Industrial fire brigades need to put large amounts of water on fires in tank farms, tunnels and warehouses where a crew can't safely stand. They want a tracked firefighting robot. It drags its own charged hoses to the fire and aims a water monitor by remote control. It also sends back daylight and thermal pictures and readings of the air. It works wet, dirty and close to flames, and it must not be tipped over by its own jet.

We build special vehicles. We have fabrication, machining, assembly and test bays, and regional suppliers for castings, forgings, mouldings, pressings, coatings, electronics and fluid fittings.

| Need | Target or limit |
|---|---|
| Volume | 60 a year |
| Works cost | €40,000 at most |
| Passage | 900 mm clear opening, monitor facing ahead |
| Length, height | 1,700 mm, 1,450 mm |
| Mass | 400 kg at most |
| Ground clearance, standing | 100 mm |
| Speed | 1.2 m/s |
| Hose drag | 2,400 N |
| Recovery pull on one towing point | 2,400 N |
| Water | 40 L/s at 8 bar; throw 55 m |
| Tipping margin with monitor running | 1.3, hoses slackened to 300 N, level ground |
| Monitor aim | 80° to each side; 15° down to 75° up |
| Cameras | all round, 45° up and down |
| Electric supply | 48 V, to suit depot chargers |
| Running time | 2.5 h at 1 kW mean draw |
| Radio range | 1,000 m |
| Sealing | IP65 |
| Radiant heat | 5 kW/m² for 15 min |
| Hose supply | two DN65 lines, G2½ threads, up to 16 bar |
| Monitor base | DN80 PN16: eight M16 on a 160 mm circle |
| Nozzle | 2.5 inch fire-hose thread |

# The design

**The jet tries to tip the robot**

At 8 bar the water leaves at about 40 m/s, so 40 L/s pushes back with 40 kg/s × 40 m/s = 1,600 N. With the barrel level, 836 mm above the floor, that is 1,340 N m. I estimate 350 kg in all, with the centre of mass 307 mm ahead of the rear road wheels. The weight then holds 3,434 N × 0.307 m, about 1,055 N m. A level jet at full pressure would tip the robot backwards.

More weight or width doesn't solve it. Take the 400 kg limit and put the track edges 425 mm from the middle, which barely clears the opening. With the monitor turned sideways the weight holds 1,668 N m, but a margin of 1.3 needs 1,739.

So the pressure has to follow the aim. A pressure-reducing valve ahead of the monitor holds a set pressure by itself. A sensor and a motorised valve alone would leave a pump surge to the speed of the control loop. The main board sets the valve's pilot from slew, elevation, tilt and hose pull. With 300 N left in the hoses, at worst on their couplings 405 mm up, the level setting is (1,055 / 1.3 − 122) / 0.836 = 825 N, or 4.1 bar. I estimate that the full 8 bar is allowed from about 31° up, near the angle of longest throw.

**Two tracks, two drives**

Dragging 2,400 N takes 1,200 N × 0.13 m = 156 N m at each sprocket. A 6.4 N m motor through 30:1 gives 180 N m after losses. At 100 rpm, 13 track pitches of 62.8 mm a turn make 1.36 m/s. An 8 N m brake on each motor holds 240 N m at its sprocket.

Two motors with brakes laid in line across the hull need 526 mm, and it is 420 mm wide inside. They lie lengthwise instead, on right-angle reducers. Each output shaft runs in its own pair of 6008 bearings in a housing on the hull wall, so the reducer doesn't carry the track's pull.

Fixed road wheels would be cheaper but would pass every stone on to the cameras. Each side has four sprung arms with twin wheels. A spring of 5.5 mm wire with ten coils gives 32 N/mm. Fitted 13 mm short it pushes with about 420 N, close to an eighth of the weight. Dampers allow 28 mm of bump. A sprung idler takes up the slack, and a jack screw runs it back for track changes.

**A steel hull, with the weight low**

A welded aluminium hull would be lighter, but weight is what holds the jet, low down it also helps on slopes, and the limit leaves room for steel. The sides are 8 mm S235 and the belly 4 mm, laser-cut, folded and welded. A towing eye has 224 mm² beside its 22 mm hole, so 2,400 N makes 11 MPa there.

The hoses are dragged by these eyes too. On their couplings, 405 mm up, 2,400 N would make 972 N m, a tipping margin of only 1.09. At the eyes, 200 mm up, a level pull makes 2,400 N × 0.2 m, or 480 N m, a margin of 2.2. Sloping 20° down to the floor, it also acts 325 mm behind the rear road wheels and makes 718 N m, a margin of 1.47. So each robot comes with a bridle: two 300 mm legs of steel rope, shackled to the eyes, meet in a ring, and a strap from the ring holds each hose, with slack left before its coupling. With the eyes 428 mm apart, legs so short keep the ring from reaching a track. Each leg pulls with 1,710 N. The 1,220 N of it that act sideways bend the eye's plate with 1,220 N × 25 mm / 533 mm³ = 57 MPa. In a tight turn one leg can take all 2,400 N; even straight sideways that makes 113 MPa, about half of what S235 bears before it yields. But the shackle adds to the 25 mm lever, and at 52 mm the plate would yield, so a short shackle or a stiffer eye has to be worked out.

The 36 kg battery lies on a hatch in the belly. Lifting it out through the deck would mean taking off the pipework first. The price is that a battery change needs stands; daily charging uses a socket in the tail. Battery and hatch could drop on whoever undoes the screws, so a lifting table carries them first; a label on the hatch and the service instructions say so.

**The water's path**

Two inlets with check valves join in a 76.1 × 3 mm stainless pipe. At 16 bar its hoop stress is 1.6 × 70 / 6 = 19 MPa. The pipe runs forward through the valve and rises into the DN80 flange. An 8 mm folded bridge between the hull sides takes the recoil.

Heat is met with water that the hoses already bring. A branch ahead of the main valve feeds three nozzles with 18 L/min, so they also work with the monitor shut. Warming 0.3 kg/s by 40 K takes up 50 kW. About 5 m² of exposed surface at 5 kW/m² receives 25 kW.

**Keeping the jet in line with its bearings**

A single sideways swivel sets the barrel beside the slew axis. Two bends of 60 mm radius make that offset 120 mm, and the recoil then twists the slew drive with 192 N m. I choose two slanted swivels whose axes meet the barrel's axis and the elevation axis in one point. The jet then has almost no lever on either drive.

At 36° up the barrel lines up with the lower swivel, and the middle segment could turn either way. A pin on the yoke, running in a groove of that segment, leads it through.

Slew gets 1.8 N m through a 64:1 worm, about 44 N m after losses. Elevation gets 3.2 N m through 48:1, about 60 N m. Barrel and water weigh some 6 kg at a quarter of a metre, or 15 N m, which leaves the rest for seal friction. Lead angles of 3.6° and 4.4° let the worms lock themselves, so these axes need no brakes. The slew bearings' load centres are 64 mm apart. With the barrel level, the full recoil acts 157 mm above their middle and puts about 4.7 kN on the harder-loaded one.

**Seeing all round**

The camera column turns without end round a fixed spindle with a slip ring; a plain cable would limit it to about a turn. One hollow shaft carries a daylight and a thermal pod, with their cables inside. Pan has 8 N m and tilt 9 N m. If the 11 kg of pods were 50 mm out of balance, tilt would need 5.4 N m.

**What 60 a year and €40,000 allow**

Die-casting dies and deep-drawing tools would not pay back. Suspension arms, slew housing, elbow, barrel and elevation case are sand cast in A356 from simple patterns, with 1.5° of draft and machining at seats, faces and threads. Covers are folded from 1.5 mm sheet and welded; only the lamp hoods are pressed, between soft dies. Wheels and shafts are turned. Motors, reducers, dampers, tracks, valves, worm wheels, cameras and radios are bought.

**Leads that let the covers come off**

Leads to both covers and to the camera head plug in, with slack to reach the plugs. The front lid over board and fuses carries no lead. The motor drivers hang under the rear lid, which sheds their heat. The stop button cuts the drives, closes the brakes and lets both water valves shut, while the cameras stay on.

**Order of assembly and service**

The hull is welded and painted first. Drives, arms and idlers follow, then electronics, rear lid, pipework, bridges and the grey rear cover. Monitor and camera head are built on the bench and bolted on. Tracks and guards come next, then drivers and battery from below. The front lid and the red cover go on last. For service the red cover slides off forward past the monitor. With six dog screws backed out and its lead unplugged, the monitor lifts off.

**Check against the brief**

- Passage: met, 820 mm over the guards.
- Length: met, 1,537 mm at most, with the nozzle sleeve forward.
- Height: met, 1,160 mm level and 1,287 mm at most, with the barrel nearly upright.
- Mass: 350 kg is an estimate; to be weighed.
- Clearance: met, 117 mm under the hatch screws.
- Speed: met, 1.36 m/s.
- Hose drag: 180 N m a side pulls 2,770 N, which leaves 370 N, or 11% of the weight, for the tracks' own resistance, to be measured. 2,400 N needs a grip coefficient of 0.70. Wet floors are to be tested; if they grip less, ballast up to 400 kg lowers the need to 0.61. On the bridle the drag alone leaves a tipping margin of 2.2 when level and 1.47 at 20° down, to be tried at full pull, in tight turns and backing off, when a slack leg could touch a track. Without the bridle it would be only 1.09 even when level, so the valve stays shut above 2,000 N.
- Recovery pull: met at the towing eye in a straight pull, 11 MPa. A dead robot first needs a 24 V lead at its tail to open the brakes.
- Water: missed below about 31° up, where the pressure is cut, to 4.1 bar when level and 3.5 bar at 18° down. Full flow and throw above that are to be tested. A level barrel gets about 29 L/s: does the buyer accept that, or want fold-out legs worked out, at a cost in weight?
- Tipping margin: set to 1.3 by calculation; to be tested.
- Monitor aim: met, ±90° and −18° to +90°.
- Cameras: met, endless pan and ±60° tilt.
- Supply: met, 48 V.
- Running time: met on paper with a full, new battery, 48 V × 60 Ah = 2.88 kWh, or 2.9 h at 1 kW. The 2.5 h take 87% of that, so a cold or aged battery is to be tested. One that holds less misses them, so a larger battery or a replacement limit must be settled. Steady full drag drains it far sooner.
- Radio range: to be tested; the radio is rated for 1.3 km.
- IP65, heat and 16 bar: to be tested.
- Hose, flange and nozzle connections: met, with G2½ threads, eight M16 on a 160 mm circle and a 2.5 inch NH thread.
- Cost: not costed, so the €40,000 isn't shown; parts, bought units and labour have to be priced. Sand castings, folded covers and bought drives serve it.

A quick stop of the jet is missed. On loss of power the main valve takes 5 s to shut, so the jet runs on that long, at up to its last setting. It could knock someone down after a stop, so the valve must shut as fast as hoses and pipework can bear the surge on top of the supply pressure, a time to be worked out and tested.

The model that follows leaves out the bridle and the hatch's label, and has neither a faster valve nor fold-out legs. It can't be released until the valve's closing time, the shackles, the battery and the cost are settled and the buyer has answered on low jets.

design.py (build123d, millimetres) builds the pieces and their assembly, and ends with product, the parts list, where each made piece names the folder of its shop programs. Its other words: bodies: what moves as one, the first standing still; joins: how the copies of a body hold; joints: a tree, each at 0 in the pose drawn; stops: copies that meet at the end of a range; loops: pins that close a linkage; couples: gears, screws, belts and cables; rolls: how it runs on the floor; springs: their two ends; cables: drawn only; order: each copy with the way it comes from, and how far; show: about six seconds of the product at work; along: threaded on before the wire is fixed; yearly: how many are made in a year; spec: the ratings, loads, sizes and flows of such a product; drives: what moves each axis; tools: tool points with their payload. Part 1 of 6:

FILE: design.py
"""Tracked firefighting robot. It faces -y, its left is +x, the floor is z = 0."""
from collections import defaultdict
from contextlib import contextmanager
from math import acos, asin, atan2, ceil, cos, degrees, dist, hypot, pi, radians, sin, sqrt, tan

from build123d import *


# ---- Fasteners and bought sizes
PITCH = {3: 0.5, 4: 0.7, 5: 0.8, 6: 1, 8: 1.25, 10: 1.5, 12: 1.75, 16: 2}
CLEAR = {3: 3.4, 4: 4.5, 5: 5.5, 6: 6.6, 8: 9, 10: 11, 12: 13.5, 16: 18}
CAP_HEAD = {3: (5.5, 2.5), 4: (7, 3), 5: (8.5, 4), 6: (10, 5), 8: (13, 6), 10: (16, 8), 12: (18, 10), 16: (24, 14)}  # ISO 4762: head, key
BUTTON_HEAD = {3: (5.7, 1.65, 2), 4: (7.6, 2.2, 2.5), 6: (10.5, 3.3, 4), 8: (14, 4.4, 5)}  # ISO 7380: head, height, key
SUNK_HEAD = {3: (6.72, 2), 4: (8.96, 2.5), 16: (33.6, 10)}  # ISO 10642: head, key
HEXAGON = {3: 5.5, 4: 7, 6: 10, 8: 13, 10: 16, 12: 15, 16: 19, 22: 27}  # from M12 on: glands and panel nuts
BEARINGS = {"7002": (15, 32, 9), "6005": (25, 47, 12), "6008": (40, 68, 15), "6204": (20, 47, 14), "6205": (25, 52, 15), "6804": (20, 32, 7), "71816": (80, 100, 10), "S08008X": (80, 96, 8)}
SLEW_BEARING, SWIVEL_BEARING = "71816", "S08008X"  # a preloaded back-to-back angular contact pair, and one four-point bearing a swivel: the water pulls each apart with 4 kN at 8 bar
SHOULDERS = {SLEW_BEARING: (86, 94), SWIVEL_BEARING: (85, 91)}  # for the inner and the outer ring
CIRCLIPS = {20: (19, 1.2, 1.5, 25), 80: (76.5, 2.5, 2.65, 88)}  # DIN 471: groove, ring, slot, outside; the small slot is 0.2 wider than the standard's
CLINCH_NUTS = {4: (5.4, 7.9, 2), 6: (8.7, 11, 4)}  # hole, body, height
BONDED_SEALS = {4: (4.5, 7, 1), 8: (8.7, 14, 1), 10: (10.7, 16, 1.5), 12: (12.7, 18, 1.5), 16: (16.7, 24, 1.5)}  # bore, outside, thickness
SPACERS = {4: (4.3, 7, 2), 6: (6.4, 10, 4), 8: (8.4, 13, 4)}  # in foam gaskets, which they let be squeezed by a third
FOAM = {m: 1.5 * spacer[2] for m, spacer in SPACERS.items()}
STANDOFFS = {3: (6, 5), 4: (8, 9), 6: (10, 10)}  # lengths of the male and the female thread
CORD, CORD_DEPTH, CORD_SLOT, CORD_LEAD = 3, 2.5, 4.15, (2, 30)  # O-rings, their grooves, and the length and angle of the cone that leads them into a bore
DOG_POINTS, CROSS_PIN = {6: (4, 3), 8: (5.5, 4)}, (2.5, 14)  # ISO 4028: diameter and length of the point; ISO 8752 pin through each gear motor's shaft
WASHER_T, END_WASHER_T, FOOT_T, SEAL_W, NUT_H = 2, 2.5, 3, 7, 8.4  # under bolts, on axle ends, the feet of electric units, lip seals, M10 nuts
BRACKET_T, CAP_SEAT, SPOT_FACE = 3, 5.5, 2  # sheet brackets and lids, counterbores in hub caps, spot faces on castings
TIGHT, SNUG, DRIVEN = 0.02, 0.01, 0.03  # interference of outer rings that turn, of inner rings that turn (k6), of pins; a bearing's other ring slides
GASKET_T, GASKET_GAP = 2, 1.7  # flat rubber gaskets, free and squeezed
EDGE = 0.5  # lead-in on turned edges
DRAFT, BLEND = 1.5, 3  # sand castings

# ---- Hull, in side view (y, z)
HULL_X, SIDE_T, BELLY_T, FRAME_T = 218, 8, 4, 6
HULL_IN = HULL_X - SIDE_T
NOSE_Y, STEP_Y, TAIL_Y = -618, 460, 585
FLOOR_Z, TAIL_Z, DECK_Z, COAMING_Z = 130, 290, 335, 350
BELLY = [(NOSE_Y, DECK_Z), (NOSE_Y, 288), (-555, FLOOR_Z), (470, FLOOR_Z), (TAIL_Y, 158), (TAIL_Y, TAIL_Z - BELLY_T)]
TOW_EYE = (TAIL_Y + 20, 200)
LID_X, LID_Y, LID_T, LID_RIM = 206, (-578, 446), 4, 28
LID_Z, LID_SPLIT, LID_SCREW_X = DECK_Z + SPACERS[6][2], -257, (64, 192)
FRONT_LID, REAR_LID = (LID_Y[0], LID_SPLIT - 1), (LID_SPLIT + 1, LID_Y[1])  # board and fuses lie under the front one
HATCH_Y, HATCH_RIM, HATCH_BAR, HATCH_BAR_X = (-328, 456), 36, (25, 8), 190  # battery, drivers and motors come out through the belly
HATCH_Z, SCREW_SPACING = FLOOR_Z - SPACERS[8][2], 170
# Whatever comes off is plugged in, and the service lid carries no lead. The red cover's sockets stand in the deck frame ahead of it, the others in the deck lid.
SOCKETS = {"right lamp": (-82, -594), "range": (-52, -594), "left lamp": (82, -594), "valve": (-160, -147), "pressure": (165, -205), "beacon": (110, -22), "spray": (-110, -12),
           "stop": (90, 325), "video": (-150, 325), "right whip": (-110, 305), "left whip": (150, 305)}
GLANDS = {"monitor": (-165, -205), "head": (-90, 130), "network": (-90, 165), "gas": (-90, 200)}
CONNECTORS = {"video": "Antenna", "right whip": "Antenna", "left whip": "Antenna", "network": "Network"}  # the others are plain leads
SOCKET_H, SOCKET_TAIL, SOCKET_DEPTH, PLUG_H, PLUG_THREAD, LOOP_R = 4, 15, 10, 42, 8, 40  # M12 x 1 connectors, and the turn of slack above them
BREATHER_AT = (-90, -46)
RAIL, RAIL_HOLES = (340, 30, 12), (55, 140)  # floor rails
TRAY_RAILS, BATTERY_RAILS = (-525, -310), (-265, 165)
RAIL_Z, BAY_Z = FLOOR_Z + BELLY_T + RAIL[2], HATCH_Z + RAIL[2]  # tops of the rails on the belly and on its hatch
MOUNT_H, TRAY_T = 20, 4
BATTERY, BATTERY_FOOT, BATTERY_POLES = (340, 400, 160), 5, [(36, 125), (-80, 125)]
# Electric units: length, width, height, then x, y and turn of each copy
TRAY_UNITS = {"Data radio": ((70, 56, 30), [(-125, -455, 90)]), "Video radio": ((70, 56, 36), [(125, -455, 90)]), "Network switch": ((70, 44, 28), [(0, -400, 0)]),
              "Converter 24 V": ((70, 64, 50), [(-122, -365, 0)]), "Converter 12 V": ((60, 56, 30), [(122, -365, 0)]),
              "Contactor": ((44, 44, 66), [(-36, -330, 90)]), "Main fuse": ((50, 28, 34), [(36, -330, 90)]),
              "Converter fuse": ((36, 20, 26), [(-95, -308, 0)]), "Charge fuse": ((36, 20, 26), [(95, -308, 0)]),
              "Precharge module": ((40, 22, 28), [(-61, -402, 90)]), "Safety relay": ((90, 23, 72), [(65, -379, 90)])}
DRIVER, DRIVER_X, DRIVER_Y, DRIVER_TRAY_Y, DRIVER_TRAY_T = (130, 60, 90), 36, 296, 191, 6  # they hang under the rear lid, which sheds their heat
DRIVER_TRAY_STUDS = [(x, y) for x in (-55, 55) for y in (205, 385)]  # its nuts are reached through the belly, and it drops out ahead of the drive units
FAN, FAN_T, FAN_HOLES, FAN_Y, FAN_DROP = 80, 25, 71.5, 414, 66
SWITCH_AT, SOCKET_AT, RELEASE_AT = (-32, 225), (34, 232), (34, 188)  # on the belly's upturned rear end (x, z)
SWITCH_HOLE, SWITCH_PITCH, SWITCH_FLANGE_T, SWITCH_STUDS, SWITCH_DEPTH = 59, 55.4, 8, [(-15, 0), (15, 0)], 42
MAIN_BOARD, AXIS_BOARD, BOARD_T, BOARD_INSET, BOARD_LIFT = (180, 90), (62, 86), 1.6, 4.5, 6
MAIN_BOARD_Y, MAIN_BOARD_POSTS = -485, [(-1, -12.5), (-1, 12.5)]  # two more posts take the push on its plugs
MAIN_PLUGS = {"supply": (-72, 35), "monitor": (-49, 35), "head": (-26, 35), "valve": (-6, 35), "drivers": (10, 35), "gas": (26, 35), "radio": (44, 35), "pressure": (64, 35), "stop": (-50, -35),
              "contactor": (-32, -35), "brakes": (-17, -35), "lamps": (-2, -35), "beacon": (13, -35), "fan": (28, -35), "range": (45, -35), "precharge": (60, -35), "spray": (74, -35)}
AXIS_PLUGS = {"supply": (12, -40), "aux": (-4, -40), "lamp": (-16, -40), "first": (15, 40), "second": (0, 40), "third": (-15, 40)}  # mouths of the side-entry plugs
AXIS_PLUG_H, PEG_D, PEG_INSET, PEG_PAIR = 4, 3, 4.6, (-2.35, 2.35)  # each plug snaps into the board by a peg, the supply's by two

# ---- Running gear, in side view (y, z)
TRACK_X, TRACK_W, CARCASS, TREAD_H, TREADS = 320, 140, 14, 8, 66
CORDS, LUG_H, LUG_W, LUG_L, HORN_L, LUG_FLANK, LUG_PLAY = 8, 16, 68, 26, 44, 20, 1.5  # with the cords so deep, lugs and sprocket share a pitch of 62.8
WHEEL_D, WHEEL_GAP, WHEEL_W, WHEEL_DISH = 134, 72, 136, (120, 7)
WHEEL_Z = TREAD_H + CARCASS + WHEEL_D / 2
WHEEL_YS, FRONT_WHEEL = (280, 35, -210), (-500, WHEEL_Z)
WHEEL_CAP_D, WHEEL_CAP_PCD, WHEEL_CAP_SEAT, WHEEL_CAP_H = 66, 50, 59.5, 15.5
ARM = (140, -147)  # from a trailing arm's pivot to its axle
FRONT_PIVOT = (-380, 162)
PIVOT_D, PIVOT_W, PIVOT_PCD, PIVOT_CAP_H, AXLE_BOSS_D, AXLE_BOSS_W, ARM_W, ARM_LUG_W = 70, 63, 56, 28.5, 62, 84, 40, 16
GATE_FLAT = 31  # under the axle boss, where the runner is milled off
OIL_FLAT, OIL_FLAT_W = 34, 22  # on the front of the pivot boss, round its oil plug
WHEEL_BEARING, WHEEL_SEAL, SPOOL_SEAL = AXLE_BOSS_W / 2 - SEAL_W, 28, 30  # a wheel bearing's outer face; bores of the lip seals outside the sealed bearings
BUSH = (25, 32, 25, 39, 3.5)  # bore, outside, length, flange, its thickness
PIVOT_REACH, PIVOT_CLOCK = PIVOT_W / 2 + BUSH[4] + 0.15, 15
POST, POST_L, POST_Y, POST_Z, POST_PITCH, POST_FOOT, EAR, EAR_T, STUD_D = 50, 109, -45, 302, 34, 28, 62, 6, 22
DAMPER_L, DAMPER_LEAN, FRONT_DAMPER_LEAN, BUMP, REBOUND, PISTON, CLEVIS_W = 156, 3, 84, 28, 8, (60, 66), 30
SPRING_D, SPRING_WIRE, SPRING_L, SPRING_FREE, SPRING_COILS, SPRING_SEAT = 36, 5.5, 110, 123, 10, 18
SPROCKET, SPROCKET_D, SPROCKET_T, SPROCKET_TEETH, SPROCKET_DISH = (515, 225), 244, 20, 13, (126, 198, 5)
HUB_PILOT, HUB_PCD, HUB_X, HUB_FLANGE_X, HUB_SEAT_X, HUB_CAP_H, HUB_WASHER_T, SHAFT_D = 56, 76, 292, 339, 328, 13.5, 10, 35
SPROCKET_SEAT = 3  # counterbores of its screws
SPROCKET_WINDOWS, SPROCKET_WINDOW = 10, [(67, 12, 9), (95, 21, 11)]  # half of one: radius, half width, corner
# The hub sits on a cone of 1:10. Its M12 screw draws it up with 39 kN, so that it carries 520 N m either way without play; the key there only clocks it.
CONE_X, CONE_TAPER, QUILL_X = 291, 10, 108
KEY_W, KEY_H, KEY_DEPTH, HUB_KEY, QUILL_KEY = 10, 8, 5, 32, 90  # DIN 6885; the long one bears 43 MPa in the reducer at 180 N m
KEYS = {HUB_KEY: (309, 14), QUILL_KEY: (159, SHAFT_D / 2 - KEY_DEPTH)}  # by length: its middle along the shaft, and its seat above the axis
KEYWAY_REACH = {length: floor + KEY_H + 0.3 for length, (_, floor) in KEYS.items()}
HOUSING_PILOT, HOUSING_PCD, HOUSING_FLANGE_X, HOUSING_END_X, OUTER_BEARING_X = 80, 105, 230, 290, 264
HOUSING_SEAL, HOUSING_GROOVE = (116, 2), (3, 1.5)  # O-ring outside the screws: bore, cord; its groove: width, depth
REDUCER, MOTOR_X, MOTOR_FACE, MOTOR_L, MOTOR_PCD, BRAKE_L, BRAKE_PCD, DRIVE_RATIO = 110, 135, 60, 220, 130, 43, 90, 30
IDLER, ROLLER, ROLLER_D = (-600, 278), (-45, 398), 72
# A spring pushes the idler forward and takes up the 23 of slack that full bump lets out. The jack screw seats it and is the back stop; run back, it frees 39 of track with the arms hanging, where fitting takes 30.
SLIDE_T, SLIDE_L, SLIDE_H, SLIDE_HEEL, SLIDE_BOLTS, SLIDE_SLEEVE = 15, 152, 98, 56, [(22, -34), (22, 34), (115, 34)], (8.2, 12, 15.3)
TAKE_UP, RUN_BACK, PUSH_AT, LUG_T, JACK_L = 20, 32, (231, -400, IDLER[1]), 15, 120
TENSION_D, TENSION_WIRE, TENSION_L, TENSION_FREE, TENSION_COILS, SPRING_GUIDE = 22, 4, 88, 118, 17, (4, 60, 86)  # the guide's flange, the floor of its bore, its length
STUB_BEARINGS = (263, 361)  # inner faces of the two bearings on an idler's or a roller's axle
SPOOL_CAP_X, SPOOL_CAP_D, SPOOL_CAP_PCD, SPOOL_CAP_T = TRACK_X + WHEEL_W / 2 - WHEEL_DISH[1] + GASKET_GAP, 63, 55, 3
GUARD_AT, GUARD_L, GUARD_H, GUARD_T, GUARD_X, GUARD_LEAN, GUARD_R = (-320, 311), 650, 88, 18, 410, 10, 8
GUARD_POSTS, GUARD_PIN, GUARD_SOCKET, GUARD_SET = [(-192, -27), (192, -27)], 18, 12, 5.5
TOMMY_HOLE, TOMMY_X = 6, 375  # the guard's posts screw onto fixed studs from outside, so that they are off while the idler is run back

# ---- Covers: all sizes are those of the inner surface
SKIN, SKIN_R = 1.5, 2
COVER_X, WING_X, HEM_Z = 233, 328.5, 351
RED_SCREWS, GREY_SCREWS = [(-540, 395), (-197, 453)], [(y, 368) for y in (-130, 150, 320)]  # a driver reaches the red cover's between track and wing, and the grey cover's under the track
RED_Z, BROW_Y, FACE_Y, FACE_TOP, FACE_FOOT, CHIN = 553.5, -423, -618.5, 433, 358, 12
BROW_X, SHOULDER_Y, CHEEK_Y, CHEEK_FOOT = 244, -347, -544, (410, 399)
WING_IN, WING_ROOT_Y, WING_TAIL = 236, -176, [(39, RED_Z), (128, 533), (123, 506), (56, 515)]
LAMP_X, LAMP_Z, LAMP_D, HOOD_R, HOOD_BLEND, HOOD_LAND, HOOD_SECTIONS = 155, 437, 106, 75.5, (4, 50), 2, range(0, 85, 12)  # the blend grows from the lamp face to the crown
RANGE_Z, RANGE_STUDS, RANGE_STUD_L = 377, [(-44, 0), (44, 0)], 10
GREY_Z, PLINTH_Z, WELL_Z, GREY_FRONT_Y, QUARTER_Y, QUARTER_LEAN = 513.5, 546.5, 470.5, -180, 437, 14
GREY_DECK = [(GREY_FRONT_Y, PLINTH_Z), (26, PLINTH_Z), (48, GREY_Z), (294, GREY_Z), (338, WELL_Z), (QUARTER_Y, WELL_Z)]
GREY_TAIL = [(QUARTER_Y + 0.8, WELL_Z), (505, 512), (600, 451), (465, HEM_Z)]
BEACON_Y, BEACON_PCD, BEACON_FOOT, BEACON_BASE = -46, 150, 10, 45
MAST_AT, WHIP_AT, STOP_AT, STOP_DEPTH = (-200, 374), (195, 417), (180, 368), 60

# ---- Pipework, DN65
PIPE_D, PIPE_WALL, PIPE_Z, LONG_BEND, SHORT_BEND, TEE, TEE_Y = 76.1, 3, 405, 95, 63.5, 76, 380
INLET_X, NIPPLE_L, NIPPLE_BORE, VALVE_L, INLET_THREAD = TEE + SHORT_BEND, 196, 63.5, 57, (75.18, 2.309, 22)  # G2 1/2
DRAIN_AT, DRAIN_SEAT = 145, PIPE_D / 2 - 1
THROTTLE_L, THROTTLE_D, THROTTLE_PILOT, THROTTLE_ROOM, THROTTLE_DISC, THROTTLE_STEM, THROTTLE_STROKE = 110, 116, (120, 70, 62, 122), (96, 35), (74, 6), (12, -20), 18
VALVE_FLANGE, VALVE_PCD, VALVE_SCREW_ANGLES, VALVE_THREAD, VALVE_SEAL = (10, 24), 100, (30, 150, 210, 330), 18, 75  # plate and length; the screws stand clear of the bend
SENSOR_Z, SENSOR_SEAT, SENSOR_THREAD, RISER_D = 523, 93, 12, 188
SPRAY_D, SPRAY_WALL, SPRAY_BEND, SPRAY_THREAD, SPRAY_Y, SPRAY_Z, SPRAY_SOCKET = 12, 2, 36, 10, 14, 476, 20  # the cooling spray leaves the main pipe ahead of the throttle valve
MANIFOLD_D, MANIFOLD_NECK, MANIFOLD_Z, MANIFOLD_WAY, MANIFOLD_ROOM, MANIFOLD_THREAD, SPRAY_SEAT, SPRAY_STROKE = 50, 20, (440, 458, 496), 6.5, 14.5, 13, 468, 3
TRACK_SPRAY_X, TRACK_SPRAY_DIP, SPRAY_SLOT, DECK_SPRAY, DECK_SPRAY_Z = 218, 30, (44, 20), (170, -45), 544  # the deck nozzle's distance and bearing from the manifold
STAY_Y, STAY_T, STAY_SCREWS = 288, 6, [(258, 385), (258, 425)]

# ---- Monitor; heights are above the floor, lengths along the barrel from the elevation axis
SLEW_Y, SLEW_RANGE, WATERWAY = -282, (-90, 90), 64
BRIDGE_W, MONITOR_BRIDGE, PEDESTAL_BRIDGE, BRIDGE_DROP = 220, (539, 8), (GREY_Z, 6), 48  # top, and thickness, which is also the size of its screws
FLANGE_D, FLANGE_PCD, FLANGE_T, NECK_D = 200, 160, 20, 103  # DN80 PN16
FLANGE_ROOM, CORNER_BLOCK = FLANGE_D + 3, (42, 15)  # the red cover slides off forward past the flange; two blocks fill its slot
LEAD_AT = (0, -68)  # the monitor's lead rises through the flanges here
DRUM_D, DRUM_Z, DRUM_SKIRT, DRUM_LID_PCD, DRUM_EXIT, DRUM_WALL, PLUG_Z = 168, (590, 645), (638, 649), 110, (30, 66), 4, 604
DRUM_SEAT, DRUM_DRAINS = 92, (6.5, 148, 4)  # the drains' size, circle and number
SPINDLE_D, SPINDLE_FOOT, LOCK_Z, LOCK_ANGLES = 90, 543, 579, (15, 60, 135, 195, 255, 315)  # one screw is out of step, so that the monitor fits only facing forward
TURRET_D, TURRET_Z, SLEW_WORM_Z, SLEW_BEARINGS, FOOT_D, FOOT_SCREW_Z = 122, (662, 746), 708, (663, 685), 108, 737
SLEW_NUT, SLEW_NUT_D, SLEW_NUT_PCD, SLEW_THREAD = (718, 727), 95, 86, (78, 1.5, 720, 727)
ELBOW_FOOT, SLEW_SEAL, SLEW_SEAL_Z, SPINDLE_TOP, GEAR_ROOM, GREASE_PORTS = 728, 76, 734, 742, 104, [(0, 706), (90, 679)]  # one port for the teeth, one for the bearings
STOP_PIN, STOP_R, STOP_Z, STOP_ANGLE = (8, 24), 56, 641, SLEW_RANGE[1] + 10  # hard stops just past the range
ELEVATION_Y, ELEVATION_Z, ELEVATION_RANGE = -362, 836, (-18, 90)
SLANT, WEDGE = 36, 34  # the lower swivel's rise; the angle from it to the upper swivel, and from that to the barrel
ELBOW_R, ELBOW_D, RIM_D, RIM, RIM_SCREWS, LOWER_SEAT, UPPER_SEAT, BALL_R = 60, 84, 134, (30, 58), 37, 42, 36, 70
SPIGOT_L, SPIGOT_SEAL, KEEPER_D, RETAINER_D, RETAINER_T, RETAINER_PCD = 24, 17, 112, 122, 6, 111
WORM_L, SLEW_TEETH, ELEVATION_TEETH, BACKLASH = 36, 64, 48, 0.15
WORM_MODULE, WORM_D, WHEEL_FACE, KNOB_AT = ({SLEW_TEETH: slew, ELEVATION_TEETH: elevation} for slew, elevation in ((1.5, 2), (24, 26), (12, 16), (95, 116)))
LEAD_ANGLE = {teeth: degrees(asin(module / WORM_D[teeth])) for teeth, module in WORM_MODULE.items()}
WORM_LEAD = {teeth: pi * module / cos(radians(LEAD_ANGLE[teeth])) for teeth, module in WORM_MODULE.items()}
WORM_CASE_D, WORM_CASE, WORM_BEARINGS, WORM_PIN, WORM_SEAL = 45, (-54, 48), (-36, 33), -46, (24, 5)
MOTOR_PLATE, MOTOR_PLATE_T, MOTOR_PLATE_PITCH, GEAR_MOTOR_PCD, CAN_D, CAN_L, CAN_PCD = 60, 6, 49, 35, 57, 120, 50
GEAR_MOTOR, CAN_ROOM, CAN_PORT = (42, 100), (43, 112), 105  # the lead leaves behind the motor, and is drawn through the port as the can goes on
CASE_X, CASE_D, CASE_OUT, CASE_IN, CASE_BORE, CASE_PCD, CASE_LEAN, CASE_FOOT, CASE_FOOT_H = 119, 124, 30, 34, 105, 115, 30, [(-97, -20), (-97, 10)], 8  # the rim stands a little above the barrel
YOKE_STOP, YOKE_STOP_R, YOKE_STOP_SEAT, CASE_NIPPLE = (10, 26), 52, 15, (-36, 0)  # two pins in the gear case stop the yoke just past the range
ELEVATION_BEARING, WHEEL_KEY, WHEEL_KEY_SEAT = 15, (6, 20), {SLEW_TEETH: 36.5, ELEVATION_TEETH: 7.5}  # each side of the wheel; the keys' width and length, and their seats above the axis
WHEEL_KEYWAY = {teeth: floor + WHEEL_KEY[0] + 0.3 for teeth, floor in WHEEL_KEY_SEAT.items()}
SLEW_KEY_Z, WORM_SLOT = 705.5, (2.6, 10)  # the motor's cross pin drives each worm by a slot in its end
YOKE_X, YOKE_T, YOKE_H, YOKE_SQUARE, COLLAR, COLLAR_D, COLLAR_LUG, COLLAR_SCREWS = 72, 12, 36, 14, (148, 188), 80, 54, (158, 178)
# Where the barrel rises through the lower swivel's axis, the swivels are at dead centre. A pin on the yoke, in a groove of the ball, leads them through; the groove runs on past the yoke's stops.
GUIDE_PIN, GUIDE_TIP, GUIDE_W, GUIDE_LEAN, GUIDE_DIP, OVERRUN = (8, 28), 61, 10, 23, 60, 1
GUIDE_LUG, FITTED_SCREW_L = (-28, -6, -39, 8), 50  # the lug's front, back, foot and chamfer; shoulder of the screws that locate the gear case
JOURNAL_D, OUTLET_BORE, BARREL_THREAD = 68, 56, (66, 1.5, 192, 210)
BARREL_PADS, BARREL_PAD = [((64.5, 62), (63, 72)), ((43, 116), (38.5, 125))], (12, 14, 3)  # cast on its right side; a pad's width, and its height to each side of the parting
RIM_BOSS, COLLAR_NOTCH, LID_PLUG = (13, 4), (6.5, 9), (71.5, -45)  # size and height; width and depth; radius and angle
HOSE_THREAD = (77.9, 3.387, 237, 252)  # 2.5 inch NH
NOZZLE_D, NOZZLE_TUBE, NOZZLE, NOZZLE_SEAL = 88, 70, (231, 270, 400), 374
SPIDER_Z, SPIDER_T, SPIDER_D, BAFFLE = 254, 10, 61, (394, 410)  # the throat round the baffle, 1080 mm2, passes 40 L/s at 8 bar in a cone of 120 degrees
SLEEVE_D, SLEEVE_STROKE, FLUTES, FLUTE_D, FLUTE_PCD, FLUTE_Z, RING_THREAD = 124, 20, 16, 14, 130, 348, (84, 1.5, 397, 404)
RING_D, RING_Z, FOG_TEETH, FOG_SLOT, FOG_H = 136, (394, 426), 36, 5, 12
ACTUATOR, ACTUATOR_SEAT, ACTUATOR_Z, ACTUATOR_SCREWS, ROD_Y, ROD_EYE_Z, ROD_NUT = (50, 38, 57), 48, 290, [(-10, 332), (10, 332)], 58, 264, (330, 335)
BOX, BOX_AT, BOX_LEAN, BOX_WALL, BOX_FLOOR, BOX_LID_PITCH = (110, 128, 61), (-251, 844), 23, 4, 9, (96, 114)
BOX_SCREWS, BOX_BOSS, BOX_BOSS_X, BOX_GLANDS, STUB_AT = [(-14, -22), (14, -22)], [(-282, 812), (-270, 796)], -50, [(-33, 36), (-11, 36), (12, 43), (12, 21)], (12, 18)
RECEIVER, RECEIVER_X = (50, 16, 24), -41  # in the control box

# ---- Camera head; heights are above the floor, lengths along a pod from the tilt axis
PAN_Y, TILT_Z, TILT_RANGE, POD_X = 170, 923, (-60, 60), 143
PEDESTAL, PEDESTAL_Z, PEDESTAL_T, PEDESTAL_PCD = (228, 204), (GREY_Z + SKIN, 695), 2, 156
PEDESTAL_FLOOR, PEDESTAL_TOP_T = PEDESTAL_Z[0] + FRAME_T, 8
LOUVRES, LOUVRE, LOUVRE_PITCH, LOUVRE_Z, PEDESTAL_EDGE = 4, (160, 13), 26, 528, 4
HEAD_SOCKETS, HEAD_WINDOW, HEAD_DRAIN = {"head": (-40, -32), "network": (-40, 0), "gas": (-40, 32)}, (34, 120), (-40, 52)  # in the bridge under the pedestal
BASE_FLANGE_D, BASE_PCD, BASE_D, BASE_Z, BASE_RING_D, PROBE_Z, PROBE_BOSS, PROBE_LEAD = 186, 170, 150, (705, 780), 160, 750, (26, 68, 112), (48, 0)
PROBE_THREAD = 16  # depth of the M16 x 1.5
COLUMN_D, COLUMN_Z, TUBE_WALL, CAP_D, CAP_Z = 130, (792, 1066), 3, 137, (1056, 1076)
CEILING_Z, CAP_GASKET_T, COLUMN_SEAT, POD_SEAT, SEAT_L, SEAT_SEAL = 1068, 3, 125, 110, 19, 3  # the tubes are bored for their O-rings, which lie ahead of the screw holes
FLOOR_TOP, COLUMN_SCREW_Z, PAN_BEARINGS, PAN_SEAL, PAN_SEAL_Z, PAN_SPINDLE_PCD = 809, (804, 1061), (745, 797), (110, 130, 12), 777, 52
SPUR_MODULE, SPUR_TEETH, SPUR_FACE, GEAR_HUB, PINION_HUB = 1, (60, 20), 8, 10, 8
SPUR_CENTRES = SPUR_MODULE * sum(SPUR_TEETH) / 2 + 0.2  # room for the scatter of the sheet brackets
SHELF_Z, SHELF_T, SHELF_POSTS, SHELF_WALL_Y, HEAD_BOARD_Z, PAN_MOTOR_PCD = 839, 3, (88, 36), -33, 896, 28
SLIP_SCREWS, TILT_MOTOR_X, TILT_GEAR_X, HANGER_SCREWS = [(-17, 0), (17, 0)], -16, -46, [(-35, -30), (-35, 30)]
HEAD_SWITCH, HEAD_SWITCH_Z = (40, 36, 16), 1030
TILT_MOTOR_HOLES = [(x, y) for x in (-35, 13) for y in (-15, 15)]
BOSS_D, BOSS_X, TILT_SHAFT_D, TILT_SHAFT_X, POD_HUB_D, POD_HUB_X, POD_SET_X = 46, (56, 76), 20, 100, 32, 77, 81
SPUR_BORES, POD_HUB_BORE = (TILT_SHAFT_D + 0.02, 8.02), TILT_SHAFT_D + 0.03
SHAFT_BORE, FLAT_R, CABLE_WINDOW = 13, 9, (44, 10, 12)  # set screws' flats; length, width and middle of the window in the tilt shaft
POD_D, POD, POD_END, WINDOW_D, WINDOW_PCD, WINDOW_RING_T, SLED_Y, SLED_SCREWS, CAMERA_SCREWS = 114.3, (-126, 95), 12, 68, 92, 3, -30, [(-14, -6), (14, -6)], (10, 55)
SHIELD_R, SHIELD_T, SHIELD_RISE, SHIELD_POSTS, SHIELD_EDGE, SHIELD_CROWN = 65, 1, 25, (-40, 66), (-172, 84), (-143, 150)
GAS_MODULE, GAS_AT, POD_SCREWS, POD_SCREW_Z, POD_SEAL, TILT_BEARING_X = (64, 34, 70), (24, 0), (30, 150, 270), POD[0] + 12.5, POD[0] + SEAT_SEAL, 59
WIPER_Z, WIPER_Y, WIPER_PARK, SPOT_Z, SPOT_Y, TOP_CAMERA_Y = 82, 67, 42, 40, -90, 54
POD_FLAT, POD_STUD_END, POD_VENT, GAS_LEADS_Z = 56.2, 44, (0, 24), 45  # spot faces under the wiper's and the lamp's seals, and where their studs end

# ---- Worked out from the sizes above
X, Y, Z = Vector(1, 0, 0), Vector(0, 1, 0), Vector(0, 0, 1)
CENTRE = Vector(0, ELEVATION_Y, ELEVATION_Z)  # both slanted swivels, the barrel and the elevation axis meet here
LOWER_AXIS = Vector(0, -cos(radians(SLANT)), sin(radians(SLANT)))
GUIDE_AXIS = X.rotate(Axis.Z, -GUIDE_LEAN).rotate(Axis.X, GUIDE_DIP)
LOWER_SWIVEL = Plane(CENTRE, X, -LOWER_AXIS)
ELEVATION_CASE = Plane(CENTRE + X * CASE_X, (0, -cos(radians(CASE_LEAN)), sin(radians(CASE_LEAN))), -X)
CONTROL_BOX = Plane((0, *BOX_AT), -X, (0, cos(radians(BOX_LEAN)), sin(radians(BOX_LEAN))))
WEDGE_PLANE = Plane.XY.rotated((0, WEDGE, 0))  # the upper swivel, as the middle segment and the barrel see it
WEDGE_BACK = Plane(WEDGE_PLANE.location * Rot(180, 0, 0))
TRACK_WHEELS = [(SPROCKET, SPROCKET_D / 2), (ROLLER, ROLLER_D / 2), (IDLER, WHEEL_D / 2), (FRONT_WHEEL, WHEEL_D / 2), ((WHEEL_YS[0], WHEEL_Z), WHEEL_D / 2)]
SIDE_VIEW = Plane.YZ  # sketch (y, z), extrude along x
FRONT_VIEW = Plane.XZ  # sketch (x, z), extrude toward the front
MIDDLE = [(0, 0)]
LID_TOP = LID_Z + LID_T
THROTTLE_Y = SLEW_Y + LONG_BEND + VALVE_FLANGE[1] + THROTTLE_L / 2
SPRAY_TIP = Plane((DECK_SPRAY[0], 0, DECK_SPRAY_Z))
POD_SHOULDER = POD_FLAT + BONDED_SEALS[12][2]


# ======== Features

def polar(r, angle):
    return r * cos(radians(angle)), r * sin(radians(angle))


def bolt_circle(d, count, start=0):
    return [polar(d / 2, start + 360 * k / count) for k in range(count)]


def corners(w, h):
    return [(a * w / 2, b * h / 2) for a, b in ((-1, -1), (1, -1), (1, 1), (-1, 1))]


def shifted(points, by, turn=0):
    return [tuple(Vector(p).rotate(Axis.Z, turn) + Vector(by))[:2] for p in points]


def radial(angle, z, on=Plane.XY):
    """A plane on the axis at height z, whose normal points outward at that angle."""
    return Plane(on.location * Plane((0, 0, z), Z, (*polar(1, angle), 0)).location)


def outline(points):
    """A face through corners (x, y); a third number rounds the corner, or chamfers it if negative."""
    spots, ends, edges = [Vector(p[:2]) for p in points], [], []
    for k, (p, here) in enumerate(zip(points, spots)):
        back, on = (spots[k - 1] - here).normalized(), (spots[(k + 1) % len(spots)] - here).normalized()
        size = p[2] if len(p) > 2 else 0
        cut = size / tan(radians(back.get_angle(on) / 2)) if size > 0 else -size
        ends.append((here + back * cut, here + on * cut, size, -back))
    for (a, b, size, way), following in zip(ends, ends[1:] + ends[:1]):
        if size:
            edges.append(Edge.make_tangent_arc(a, way, b) if size > 0 else Edge.make_line(a, b))
        if (following[0] - b).length > 1e-6:
            edges.append(Edge.make_line(b, following[0]))
    return Face(Wire(edges))


def pad(face, z0, z1, on=Plane.XY, mode=Mode.ADD):
    """Extrudes a face, or a list of corners, from z0 to z1 above a plane."""
    face = outline(face) if isinstance(face, list) else face
    extrude(face.moved(on.offset(z0).location), amount=z1 - z0, dir=on.z_dir, mode=mode)


def block(w, h, z0, z1, r=0, at=MIDDLE, on=Plane.XY, mode=Mode.ADD):
    for place in at:
        pad([(*p, r) for p in shifted(corners(w, h), place)], z0, z1, on, mode)


def boss(d, z0, z1, at=MIDDLE, on=Plane.XY, mode=Mode.ADD):
    with Locations(*[on.location * Pos(x, y, (z0 + z1) / 2) for x, y in at]):
        Cylinder(d / 2, abs(z1 - z0), mode=mode)


def drill(d, z0, z1, at=MIDDLE, on=Plane.XY):
    boss(d, z0, z1, at, on, Mode.SUBTRACT)


def countersink(m, z, depth, at, on=Plane.XY):
    """Clearance holes from the face at z, for ISO 10642 screws."""
    with Locations(*[on.location * Pos(x, y, z) for x, y in at]):
        CounterSinkHole(CLEAR[m] / 2, SUNK_HEAD[m][0] / 2, depth, 90)


def hexagon(flats, z0, z1, on=Plane.XY, mode=Mode.ADD):
    pad(bolt_circle(flats / cos(pi / 6), 6), z0, z1, on, mode)


def turn(*profile, edge=EDGE, on=Plane.XY, mode=Mode.ADD):
    """Revolves corners (diameter, z) about the plane's normal, and breaks the square outside edges."""
    points = [(p[0] / 2, *p[1:]) for p in profile]
    spots = [Vector(p[:2]) for p in points]
    hand = sum(a.cross(b).Z for a, b in zip(spots, spots[1:] + spots[:1]))
    for k, here in enumerate(spots):
        a, b = here - spots[k - 1], spots[(k + 1) % len(spots)] - here
        if len(points[k]) == 2 and here.X and abs(a.dot(b)) < 1e-6 and a.cross(b).Z * hand > 0 and min(a.length, b.length) > 2.2 * edge:
            points[k] += (-edge,)
    revolve(outline(points).moved(on.location * Plane.XZ.location), Axis(on.origin, on.z_dir), mode=mode)


def steps(z, *lengths):
    """The corners of a stepped shaft or bore that starts at z: (diameter, where it ends), ..."""
    found = []
    for d, end in lengths:
        found, z = found + [(d, z), (d, end)], end
    return found


def shaft(z, *outside, bore=(), edge=EDGE, on=Plane.XY):
    """A stepped round body from z up, solid or with a stepped bore."""
    end = outside[-1][1]
    inside = bore if isinstance(bore, list) else [(bore or 0, end)]
    turn(*steps(z, *outside), *steps(z, *inside)[::-1], edge=edge, on=on)


def groove(d0, d1, z0, z1, on=Plane.XY):
    turn((d0, z0), (d1, z0), (d1, z1), (d0, z1), edge=0, on=on, mode=Mode.SUBTRACT)


def seal_groove(bore, z, on=Plane.XY):
    groove(bore - 2 * CORD_DEPTH, bore + 1, z, z + CORD_SLOT, on)


def seal_lead(bore, z, way=1, on=Plane.XY):
    """The cone at the mouth of a bore that an O-ring enters."""
    length, angle = CORD_LEAD
    turn((0, z), (bore + 2 * length * tan(radians(angle)), z), (bore, z + way * length), (0, z + way * length), edge=0, on=on, mode=Mode.SUBTRACT)


def seat(z, *lengths, on=Plane.XY):
    """A stepped bore from the face at z, with a lead-in at its mouth."""
    (d, _), *rest = steps(z, *lengths)
    lead = EDGE if rest[0][1] > z else -EDGE
    turn((0, z), (d + 2 * EDGE, z), (d, z + lead), *rest, (0, rest[-1][1]), edge=0, on=on, mode=Mode.SUBTRACT)


def drafted(points, below, above, on=Plane.XY):
    """A cast pad that tapers away from the parting plane both ways."""
    face = outline(points).moved(on.location)
    for height in filter(None, (-below, above)):
        way = on.z_dir * (1 if height > 0 else -1)
        extrude(face if face.normal_at().dot(way) > 0 else -face, amount=abs(height), dir=way, taper=DRAFT)


def cast_boss(d, below, above, at=(0, 0)):
    lean = 2 * tan(radians(DRAFT))
    turn((0, -below), (d - lean * below, -below), (d, 0), (d - lean * above, above), (0, above), on=Plane(at))


def inside_corners(part):
    """The edges where two faces meet in a hollow."""
    solid, found = part.solid(), []
    for edge in solid.edges():
        a, *others = (face.normal_at(edge @ 0.5) for face in solid.faces() if edge in face.edges())
        found += [edge for b in others if a.dot(b) < 0.95 and solid.is_inside(edge @ 0.5 + (a - b).normalized() * 0.05)]
    return found


def bar(a, b, w, r=0, past=0):
    """Corners of a strip of width w from a to b."""
    a, b = Vector(a), Vector(b)
    along = (b - a).normalized()
    side = Z.cross(along) * (w / 2)
    return [(p.X, p.Y, r) for p in (a - along * past - side, b + along * past - side, b + along * past + side, a - along * past + side)]


def fold(facets, t, r, out):
    """Sheet of thickness t on flat facets, bent to radius r where two share an edge; it lies toward out of the first."""
    sides = lambda f: list(zip(f, f[1:] + f[:1]))
    normal = lambda f: sum((a.cross(b) for a, b in sides(f)), Vector()).normalized()
    facets, bends = [[Vector(p) for p in f] for f in facets], []
    if normal(facets[0]).dot(out) < 0:
        facets[0].reverse()
    for j, child in enumerate(facets[1:], 1):
        i, a, b = next((i, a, b) for i in range(j) for a, b in sides(facets[i]) if a in child and b in child)
        if (a, b) in sides(child):
            child.reverse()
        bends.append((i, j, a, (b - a).normalized()))
    normals, zones = [normal(f) for f in facets], []
    for i, j, a, along in bends:
        inward = {i: normals[i].cross(along), j: along.cross(normals[j])}
        angle = normals[i].get_angle(normals[j])
        reach = -r if normals[i].dot(inward[j]) < 0 else r + t
        setback = abs(reach) * tan(radians(angle / 2))
        for k, way in inward.items():
            kept = []
            for p, q in sides(facets[k]):
                u, v = (p - a).dot(way) - setback, (q - a).dot(way) - setback
                kept += [p] * (u > -1e-6) + ([p + (q - p) * (u / (u - v))] if min(u, v) < -1e-6 and max(u, v) > 1e-6 else [])
            facets[k] = kept
        zones.append((inward, angle, reach, setback))
    solids = [Solid.extrude(Face(Wire.make_polygon(f)), n * t) for f, n in zip(facets, normals)]
    for (i, j, a, along), (inward, angle, reach, setback) in zip(bends, zones):
        spans = [[(p - a).dot(along) for p in facets[k] if abs((p - a).dot(way) - setback) < 1e-5] for k, way in inward.items()]
        p, q = (a + inward[i] * setback + along * s for s in (max(map(min, spans)), min(map(max, spans))))
        edge = Face(Wire.make_polygon([p, q, q + normals[i] * t, p + normals[i] * t]))
        solids.append(Solid.revolve(edge, angle, Axis(p + normals[i] * reach, normals[i].cross(normals[j]))))
    add(solids)


def nipped(facet, k, size):
    """The facet with corner k cut off, clear of a neighbour's bend; the weld fills it."""
    here = Vector(facet[k])
    return [*facet[:k], *[tuple(here + (Vector(facet[j % len(facet)]) - here).normalized() * size) for j in (k - 1, k + 1)], *facet[k + 1:]]


def band(profile, half):
    """Facets across x that follow a side view; half is the half width, or gives it at each y."""
    at = half if callable(half) else lambda y: half
    return [[(-at(a[0]), *a), (at(a[0]), *a), (at(b[0]), *b), (-at(b[0]), *b)] for a, b in zip(profile, profile[1:])]


def pitch_d(module, teeth, helix=0):
    return module * teeth / cos(radians(helix))


def cut_teeth(module, teeth, z0, z1):
    """Involute gaps in a turned blank; a tooth points along x."""
    r = pitch_d(module, teeth) / 2
    base, root, top = r * cos(radians(20)), r - 1.25 * module, r + 1.3 * module
    involute = lambda radius: tan(a := acos(min(base / radius, 1))) - a
    half_gap = lambda radius: degrees(pi / (2 * teeth) + BACKLASH / (2 * r) - involute(r) + involute(radius))
    low = max(root, base)
    flanks = [[Vector(polar(radius, s * half_gap(radius))) for radius in (root, low, r, top)] for s in (-1, 1)]
    edges = [Edge.make_three_point_arc(*f[1:]) for f in flanks] + [Edge.make_line(*f[:2]) for f in flanks if low > root]
    gap = Face(Wire(edges + [Edge.make_line(flanks[0][k], flanks[1][k]) for k in (0, 3)]))
    cutter = Solid.extrude(gap, Z * (z1 - z0 + 0.2))
    add([cutter.moved(Pos(0, 0, z0 - 0.1) * Rot(0, 0, 360 * (k + 0.5) / teeth)) for k in range(teeth)], mode=Mode.SUBTRACT)


# ======== Hull

def guard_posts():
    return shifted(GUARD_POSTS, GUARD_AT, GUARD_LEAN)


def stations():
    """Pivot, axle, upper and lower damper eye of each road wheel, from the rear."""
    found = [((y - ARM[0], WHEEL_Z - ARM[1]), (y, WHEEL_Z), (y + POST_Y + EAR, POST_Z), DAMPER_LEAN) for y in WHEEL_YS]
    found.append((FRONT_PIVOT, FRONT_WHEEL, (WHEEL_YS[-1] + POST_Y - EAR, POST_Z), FRONT_DAMPER_LEAN))
    return [(pivot, axle, eye, shifted([(0, -DAMPER_L)], eye, -lean)[0], lean) for pivot, axle, eye, lean in found]


def bridge_screws(y, bridge):
    return [(y + k * 75, bridge[0] - BRIDGE_DROP) for k in (-1, 0, 1)]


def post_screws(y):
    return [(y + POST_Y + s * POST_FOOT / 2, POST_Z) for s in (-1, 1)]


def make_hull_side():
    def tower(y, w, top):
        return [(y + w / 2, COAMING_Z, 6), (y + w / 2, top, 10), (y - w / 2, top, 10), (y - w / 2, COAMING_Z, 6)]

    tab = lambda screw: tower(screw[0], 36, screw[1] + 16)
    tow_eye = [(TAIL_Y, 175), (TAIL_Y + 45, 175, 20), (TAIL_Y + 45, 225, 20), (TAIL_Y, 225)]
    with BuildPart() as side:
        pad([*BELLY[:-1], *tow_eye, (TAIL_Y, TAIL_Z), (STEP_Y, TAIL_Z), (STEP_Y, COAMING_Z), *tab(GREY_SCREWS[2]), *tower(PAN_Y, BRIDGE_W, GREY_Z - 20),
             *tower(ROLLER[0], 70, ROLLER[1] + 28), *tab(GREY_SCREWS[0]), *tower(SLEW_Y, BRIDGE_W, MONITOR_BRIDGE[0] - 22), *tab(RED_SCREWS[0]),
             (LID_Y[0] + 10, COAMING_Z), (LID_Y[0] - 5, DECK_Z)], 0, SIDE_T)
        drill(22, 0, SIDE_T, [TOW_EYE])
        drill(HOUSING_PILOT, 0, SIDE_T, [SPROCKET])
        drill(16.5, 0, SIDE_T, [s[0] for s in stations()] + [ROLLER])
        drill(CLEAR[10], 0, SIDE_T, [s[2] for s in stations()] + [p for y in WHEEL_YS for p in post_screws(y)])
        drill(10, 0, SIDE_T, guard_posts())
        drill(CLEAR[8], 0, SIDE_T, shifted(bolt_circle(HOUSING_PCD, 4, 45), SPROCKET) + bridge_screws(SLEW_Y, MONITOR_BRIDGE))
        drill(7, 0, SIDE_T, STAY_SCREWS + bridge_screws(PAN_Y, PEDESTAL_BRIDGE))
        drill(8, 0, SIDE_T, shifted(SLIDE_BOLTS, IDLER))
        drill(6, 0, SIDE_T, RED_SCREWS + GREY_SCREWS)
        block(130, 56, 0, SIDE_T, 15, [(SLEW_Y, 430), (PAN_Y - 10, 414)], mode=Mode.SUBTRACT)
    return side.part


def panel(half, span, inset=0):
    return [(s * (half - inset), y, 12) for s, y in ((-1, span[0] + inset), (1, span[0] + inset), (1, span[1] - inset), (-1, span[1] - inset))]


def panel_screws(span, rim, inner, outer):
    first, last = span[0] + rim / 2, span[1] - rim / 2
    gaps = ceil((last - first) / SCREW_SPACING)
    return [(s * x, y) for s in (-1, 1) for x, y in [(inner, first), (inner, last), *[(outer, first + (last - first) * k / gaps) for k in range(gaps + 1)]]]


LID_SCREWS = {span: panel_screws(span, LID_RIM, *LID_SCREW_X) for span in (FRONT_LID, REAR_LID)}
HATCH_SCREWS = panel_screws(HATCH_Y, HATCH_RIM, RAIL_HOLES[0], HATCH_BAR_X)
FRAME_SOCKETS, LID_SOCKETS = ({name: at for name, at in SOCKETS.items() if (at[1] > LID_SPLIT) == behind} for behind in (False, True))


def make_belly():
    with BuildPart() as belly:
        fold(band(BELLY, HULL_IN), BELLY_T, 5, Y)
        pad(panel(HULL_IN, HATCH_Y, HATCH_RIM), FLOOR_Z, FLOOR_Z + BELLY_T, mode=Mode.SUBTRACT)
        drill(10.5, FLOOR_Z, FLOOR_Z + BELLY_T, HATCH_SCREWS)
        for d, at in ((22.5, [SOCKET_AT, RELEASE_AT]), (SWITCH_HOLE, [SWITCH_AT]), (4, shifted(corners(SWITCH_PITCH, SWITCH_PITCH), SWITCH_AT))):
            drill(d, -TAIL_Y, BELLY_T - TAIL_Y, at, FRONT_VIEW)
    return belly.part


def make_belly_hatch():
    with BuildPart() as hatch:
        pad(panel(HULL_IN, HATCH_Y), -BELLY_T, 0)
        drill(9.5, -BELLY_T, 0, HATCH_SCREWS)
    return hatch.part


def make_hatch_gasket():
    with BuildPart() as gasket:
        pad(panel(HULL_IN, HATCH_Y), 0, FOAM[8])
        pad(panel(HULL_IN, HATCH_Y, HATCH_RIM), 0, FOAM[8], mode=Mode.SUBTRACT)
        drill(SPACERS[8][1] + 0.2, 0, FOAM[8], HATCH_SCREWS)
    return gasket.part


def make_hatch_bar():
    with BuildPart() as strip:
        block(HATCH_BAR[0], HATCH_Y[1] - HATCH_Y[0], 0, HATCH_BAR[1], at=[(0, sum(HATCH_Y) / 2)])
        drill(8, 0, HATCH_BAR[1], [(0, y) for x, y in HATCH_SCREWS if x == HATCH_BAR_X])
    return strip.part


def make_tail_plate():
    with BuildPart() as tail:
        fold(band([(TAIL_Y, TAIL_Z), (STEP_Y, TAIL_Z), (STEP_Y, DECK_Z)], HULL_IN), BELLY_T, 5, -Z)
    return tail.part


def lid_openings(t, hole):
    for span, at in LID_SCREWS.items():
        pad(panel(LID_X, span, LID_RIM), 0, t, mode=Mode.SUBTRACT)
        drill(hole, 0, t, at)


def make_deck_frame():
    with BuildPart() as frame:
        block(2 * HULL_IN, STEP_Y - NOSE_Y - 2 * BELLY_T, 0, FRAME_T, at=[(0, (STEP_Y + NOSE_Y) / 2)])
        lid_openings(FRAME_T, 6)
        drill(16.3, 0, FRAME_T, FRAME_SOCKETS.values())
    return frame.part


def make_lid_gasket():
    with BuildPart() as gasket:
        pad(panel(LID_X, LID_Y), 0, FOAM[6])
        lid_openings(FOAM[6], SPACERS[6][1] + 0.2)
    return gasket.part


def lid(span):
    with BuildPart() as plate:
        pad(panel(LID_X, span), 0, LID_T)
        drill(7, 0, LID_T, LID_SCREWS[span])
        if span == REAR_LID:
            drill(6, 0, LID_T, DRIVER_TRAY_STUDS)
            drill(16.3, 0, LID_T, [*GLANDS.values(), *LID_SOCKETS.values(), BREATHER_AT])
    return plate.part


def make_deck_lid():
    return lid(REAR_LID)


def make_service_lid():
    return lid(FRONT_LID)


def make_floor_rail():
    with BuildPart() as rail:
        block(*RAIL[:2], 0, RAIL[2])
        drill(8, 0, RAIL[2], [(s * x, 0) for x in RAIL_HOLES for s in (-1, 1)])
    return rail.part


def rail_screws(rails, x):
    return [(s * x, y) for y in rails for s in (-1, 1)]


def unit_feet(size):
    return [(s * (size[0] / 2 + 6), 0) for s in (-1, 1)]


def board_holes(size):
    return corners(size[0] - 2 * BOARD_INSET, size[1] - 2 * BOARD_INSET) + (MAIN_BOARD_POSTS if size == MAIN_BOARD else [])


def make_electronics_tray():
    with BuildPart() as tray:
        block(RAIL[0] + 6, TRAY_RAILS[1] - TRAY_RAILS[0] + 42, 0, TRAY_T, 8, [(0, sum(TRAY_RAILS) / 2)])
        drill(CLEAR[8], 0, TRAY_T, rail_screws(TRAY_RAILS, RAIL_HOLES[1]))
        drill(4, 0, TRAY_T, [p for size, copies in TRAY_UNITS.values() for x, y, a in copies for p in shifted(unit_feet(size), (x, y), a)])
        drill(3, 0, TRAY_T, shifted(board_holes(MAIN_BOARD), (0, MAIN_BOARD_Y)))
    return tray.part

def make_driver_tray():
    t = DRIVER_TRAY_T
    with BuildPart() as tray:
        fold(band([(DRIVER_TRAY_Y, 0), (FAN_Y, 0), (FAN_Y, FAN_DROP + 46)], 70), t, 9, Z)
        drill(7, 0, t, DRIVER_TRAY_STUDS)
        drill(4, 0, t, [p for s in (-1, 1) for p in shifted(unit_feet(DRIVER), (s * DRIVER_X, DRIVER_Y), 90)])
        drill(FAN - 4, -FAN_Y, t - FAN_Y, [(0, FAN_DROP)], FRONT_VIEW)
        drill(4, -FAN_Y, t - FAN_Y, shifted(corners(FAN_HOLES, FAN_HOLES), (0, FAN_DROP)), FRONT_VIEW)
    return tray.part


def bridge(top, t, r):
    """A cross-member with both ends folded down between the hull's towers."""
    profile = [(-HULL_IN, top - BRIDGE_DROP - 20), (-HULL_IN, top), (HULL_IN, top), (HULL_IN, top - BRIDGE_DROP - 20)]
    fold([[(a[0], -BRIDGE_W / 2, a[1]), (a[0], BRIDGE_W / 2, a[1]), (b[0], BRIDGE_W / 2, b[1]), (b[0], -BRIDGE_W / 2, b[1])] for a, b in zip(profile, profile[1:])], t, r, X)
    drill(t, -HULL_IN, HULL_IN, bridge_screws(0, (top, t)), SIDE_VIEW)


def make_monitor_bridge():  # it takes the recoil into the hull
    top, t = MONITOR_BRIDGE
    with BuildPart() as member:
        bridge(top, t, 10)
        drill(SPINDLE_D + 2, top - t, top)
        drill(CLEAR[16], top - t, top, bolt_circle(FLANGE_PCD, 8, 22.5))
        drill(13, top - t, top, [LEAD_AT])
    return member.part


def make_corner_block():
    start, t = CORNER_BLOCK
    with BuildPart() as filler:
        block(FLANGE_D / 2 - start, FLANGE_D / 2 - start, 0, t, 2, [((FLANGE_D / 2 + start) / 2,) * 2])
        drill(FLANGE_ROOM, 0, t)
    return filler.part


def make_pedestal_bridge():
    top, t = PEDESTAL_BRIDGE
    with BuildPart() as member:
        bridge(top, t, 8)
        drill(16.3, top - t, top, HEAD_SOCKETS.values())
        drill(9, top - t, top, [HEAD_DRAIN])
        drill(6, top - t, top, bolt_circle(PEDESTAL_PCD, 4))
    return member.part


def make_tension_lug():
    with BuildPart() as lug:
        block(2 * (PUSH_AT[0] - HULL_X), 30, 0, LUG_T)
        drill(10, 0, LUG_T)
    return lug.part


# ======== Track drive; z is the distance from the robot's middle

def bearing_housing_blank():
    _, outer, width = BEARINGS["6008"]
    with BuildPart() as blank:
        shaft(HULL_IN + 0.2, (HOUSING_PILOT - 0.06, HULL_X), (128, HOUSING_FLANGE_X), (86, HOUSING_END_X), bore=[(outer, OUTER_BEARING_X + width + 0.3), (62, HOUSING_END_X)])
    return blank.part


def make_bearing_housing():
    with BuildPart() as housing:
        add(bearing_housing_blank())
        groove(sum(HOUSING_SEAL) - HOUSING_GROOVE[0], sum(HOUSING_SEAL) + HOUSING_GROOVE[0], HULL_X, HULL_X + HOUSING_GROOVE[1])
        drill(CLEAR[8], HULL_X, HOUSING_FLANGE_X, bolt_circle(HOUSING_PCD, 4, 45))
    return housing.part


def key_outline(length, at=0):
    return [(x + at, y, KEY_W / 2) for x, y in corners(length, KEY_W)]


def cone(z):
    return round(BEARINGS["6008"][0] + SNUG - (z - CONE_X) / CONE_TAPER, 2), z


def make_drive_shaft():
    (bore, _, width), start, end = BEARINGS["6008"], QUILL_X + 3, HUB_SEAT_X - 1
    with BuildPart() as axle:
        turn((0, start), *steps(start, (SHAFT_D - 0.02, HULL_IN - 1), (bore + SNUG, HULL_IN + width), (46, OUTER_BEARING_X), cone(CONE_X)), (*cone(end), -EDGE), (0, end))
        for length, (at, floor) in KEYS.items():
            pad(key_outline(length, at), floor, SHAFT_D, radial(0, 0), Mode.SUBTRACT)
        drill(12, end - 30, end)
    return axle.part


def keyway(w, reach, z0, z1):
    block(reach, w, z0, z1, at=[(reach / 2, 0)], mode=Mode.SUBTRACT)


def make_sprocket_hub():
    with BuildPart() as hub:
        turn(*steps(HUB_X, (HUB_PILOT - 0.05, TRACK_X + SPROCKET_T / 2), (124, HUB_FLANGE_X), (HUB_PILOT - 0.05, HUB_FLANGE_X + 3)), *steps(HUB_FLANGE_X + 3, (47, HUB_SEAT_X)), cone(HUB_SEAT_X), (*cone(HUB_X), -EDGE))
        keyway(KEY_W, KEYWAY_REACH[HUB_KEY], HUB_X, HUB_SEAT_X)
        drill(8, HUB_X, HUB_FLANGE_X, bolt_circle(HUB_PCD, 4))
        drill(5, HUB_X, HUB_FLANGE_X, bolt_circle(HUB_PCD, 4, 45))
    return hub.part


def make_hub_washer():
    with BuildPart() as washer:
        shaft(0, (46, HUB_WASHER_T), bore=CLEAR[12])
    return washer.part


def cap_screw_seats(height, pcd, count, start=0):
    drill(CLEAR[5], 0, height, bolt_circle(pcd, count, start))
    drill(9.5, height - CAP_SEAT, height, bolt_circle(pcd, count, start))


def make_hub_cap():
    with BuildPart() as cap:
        turn((HUB_PILOT + 0.1, 0), (92, 0), (92, HUB_CAP_H, -1.5), (0, HUB_CAP_H), (0, HUB_CAP_H - 2), (HUB_PILOT + 0.1, HUB_CAP_H - 2))
        cap_screw_seats(HUB_CAP_H, HUB_PCD, 4, 45)
    return cap.part


def lug_half(length, depth):
    """Half the length of a lug, so far below the track's inner face."""
    return length / 2 - depth * tan(radians(LUG_FLANK))


def sprocket_blank():
    half, rim = SPROCKET_T / 2, SPROCKET_D / 2
    flank = [(rim - depth, lug_half(LUG_L, depth) + LUG_PLAY, r) for depth, r in ((LUG_H + 1, 3), (5, 8))] + [(rim + 1, LUG_L / 2 + 8, 0)]
    pocket, window = (outline(side + [(x, -y, r) for x, y, r in side[::-1]]) for side in (flank, SPROCKET_WINDOW))
    with BuildPart() as blank:
        shaft(-half, (SPROCKET_D, half), bore=HUB_PILOT, edge=0)
        for k in range(SPROCKET_TEETH):
            pad(pocket.rotate(Axis.Z, 360 * k / SPROCKET_TEETH), -half, half, mode=Mode.SUBTRACT)
        for k in range(SPROCKET_WINDOWS):
            pad(window.rotate(Axis.Z, 360 * k / SPROCKET_WINDOWS), -half, half, mode=Mode.SUBTRACT)
    return blank.part


def make_sprocket():
    inner, outer, depth = SPROCKET_DISH
    half = SPROCKET_T / 2
    with BuildPart() as sprocket:
        add(sprocket_blank())
        drill(CLEAR[8], -half, half, bolt_circle(HUB_PCD, 4))
        drill(14, -half, SPROCKET_SEAT - half, bolt_circle(HUB_PCD, 4))
        seat(half, (HUB_PILOT, -half))
        for s in (-1, 1):
            groove(inner, outer, s * half, s * (half - depth))
    return sprocket.part


def track_line(offset):
    """The loop round the wheels, so far outside them; it starts behind the sprocket's middle."""
    runs = []
    for (a, ra), (b, rb) in zip(TRACK_WHEELS, TRACK_WHEELS[1:] + TRACK_WHEELS[:1]):
        out = Vector(polar(1, degrees(atan2(b[1] - a[1], b[0] - a[0]) - acos((ra - rb) / dist(a, b)))))
        runs.append((Vector(a) + out * (ra + offset), Vector(b) + out * (rb + offset)))
    start = Vector(SPROCKET) + X * (SPROCKET_D / 2 + offset)
    edges = [Edge.make_tangent_arc(start, Y, runs[0][0])]
    for (p, q), following in zip(runs, [r[0] for r in runs[1:]] + [start]):
        edges += [Edge.make_line(p, q), Edge.make_tangent_arc(q, q - p, following)]
    return Wire(edges)


def track_lug():
    """A drive bar between two longer horns, which straddle the sprocket and run between the twin wheels."""
    side_view = lambda length: [(s * lug_half(length, depth), -CORDS - depth) for s, depth in ((-1, -3), (1, -3), (1, LUG_H), (-1, LUG_H))]
    with BuildPart() as lug:
        pad(side_view(LUG_L), -LUG_W / 2, LUG_W / 2, FRONT_VIEW)
        for s in (-1, 1):
            pad(side_view(HORN_L), s * (SPROCKET_T / 2 + LUG_PLAY), s * LUG_W / 2, FRONT_VIEW)
    return lug.part
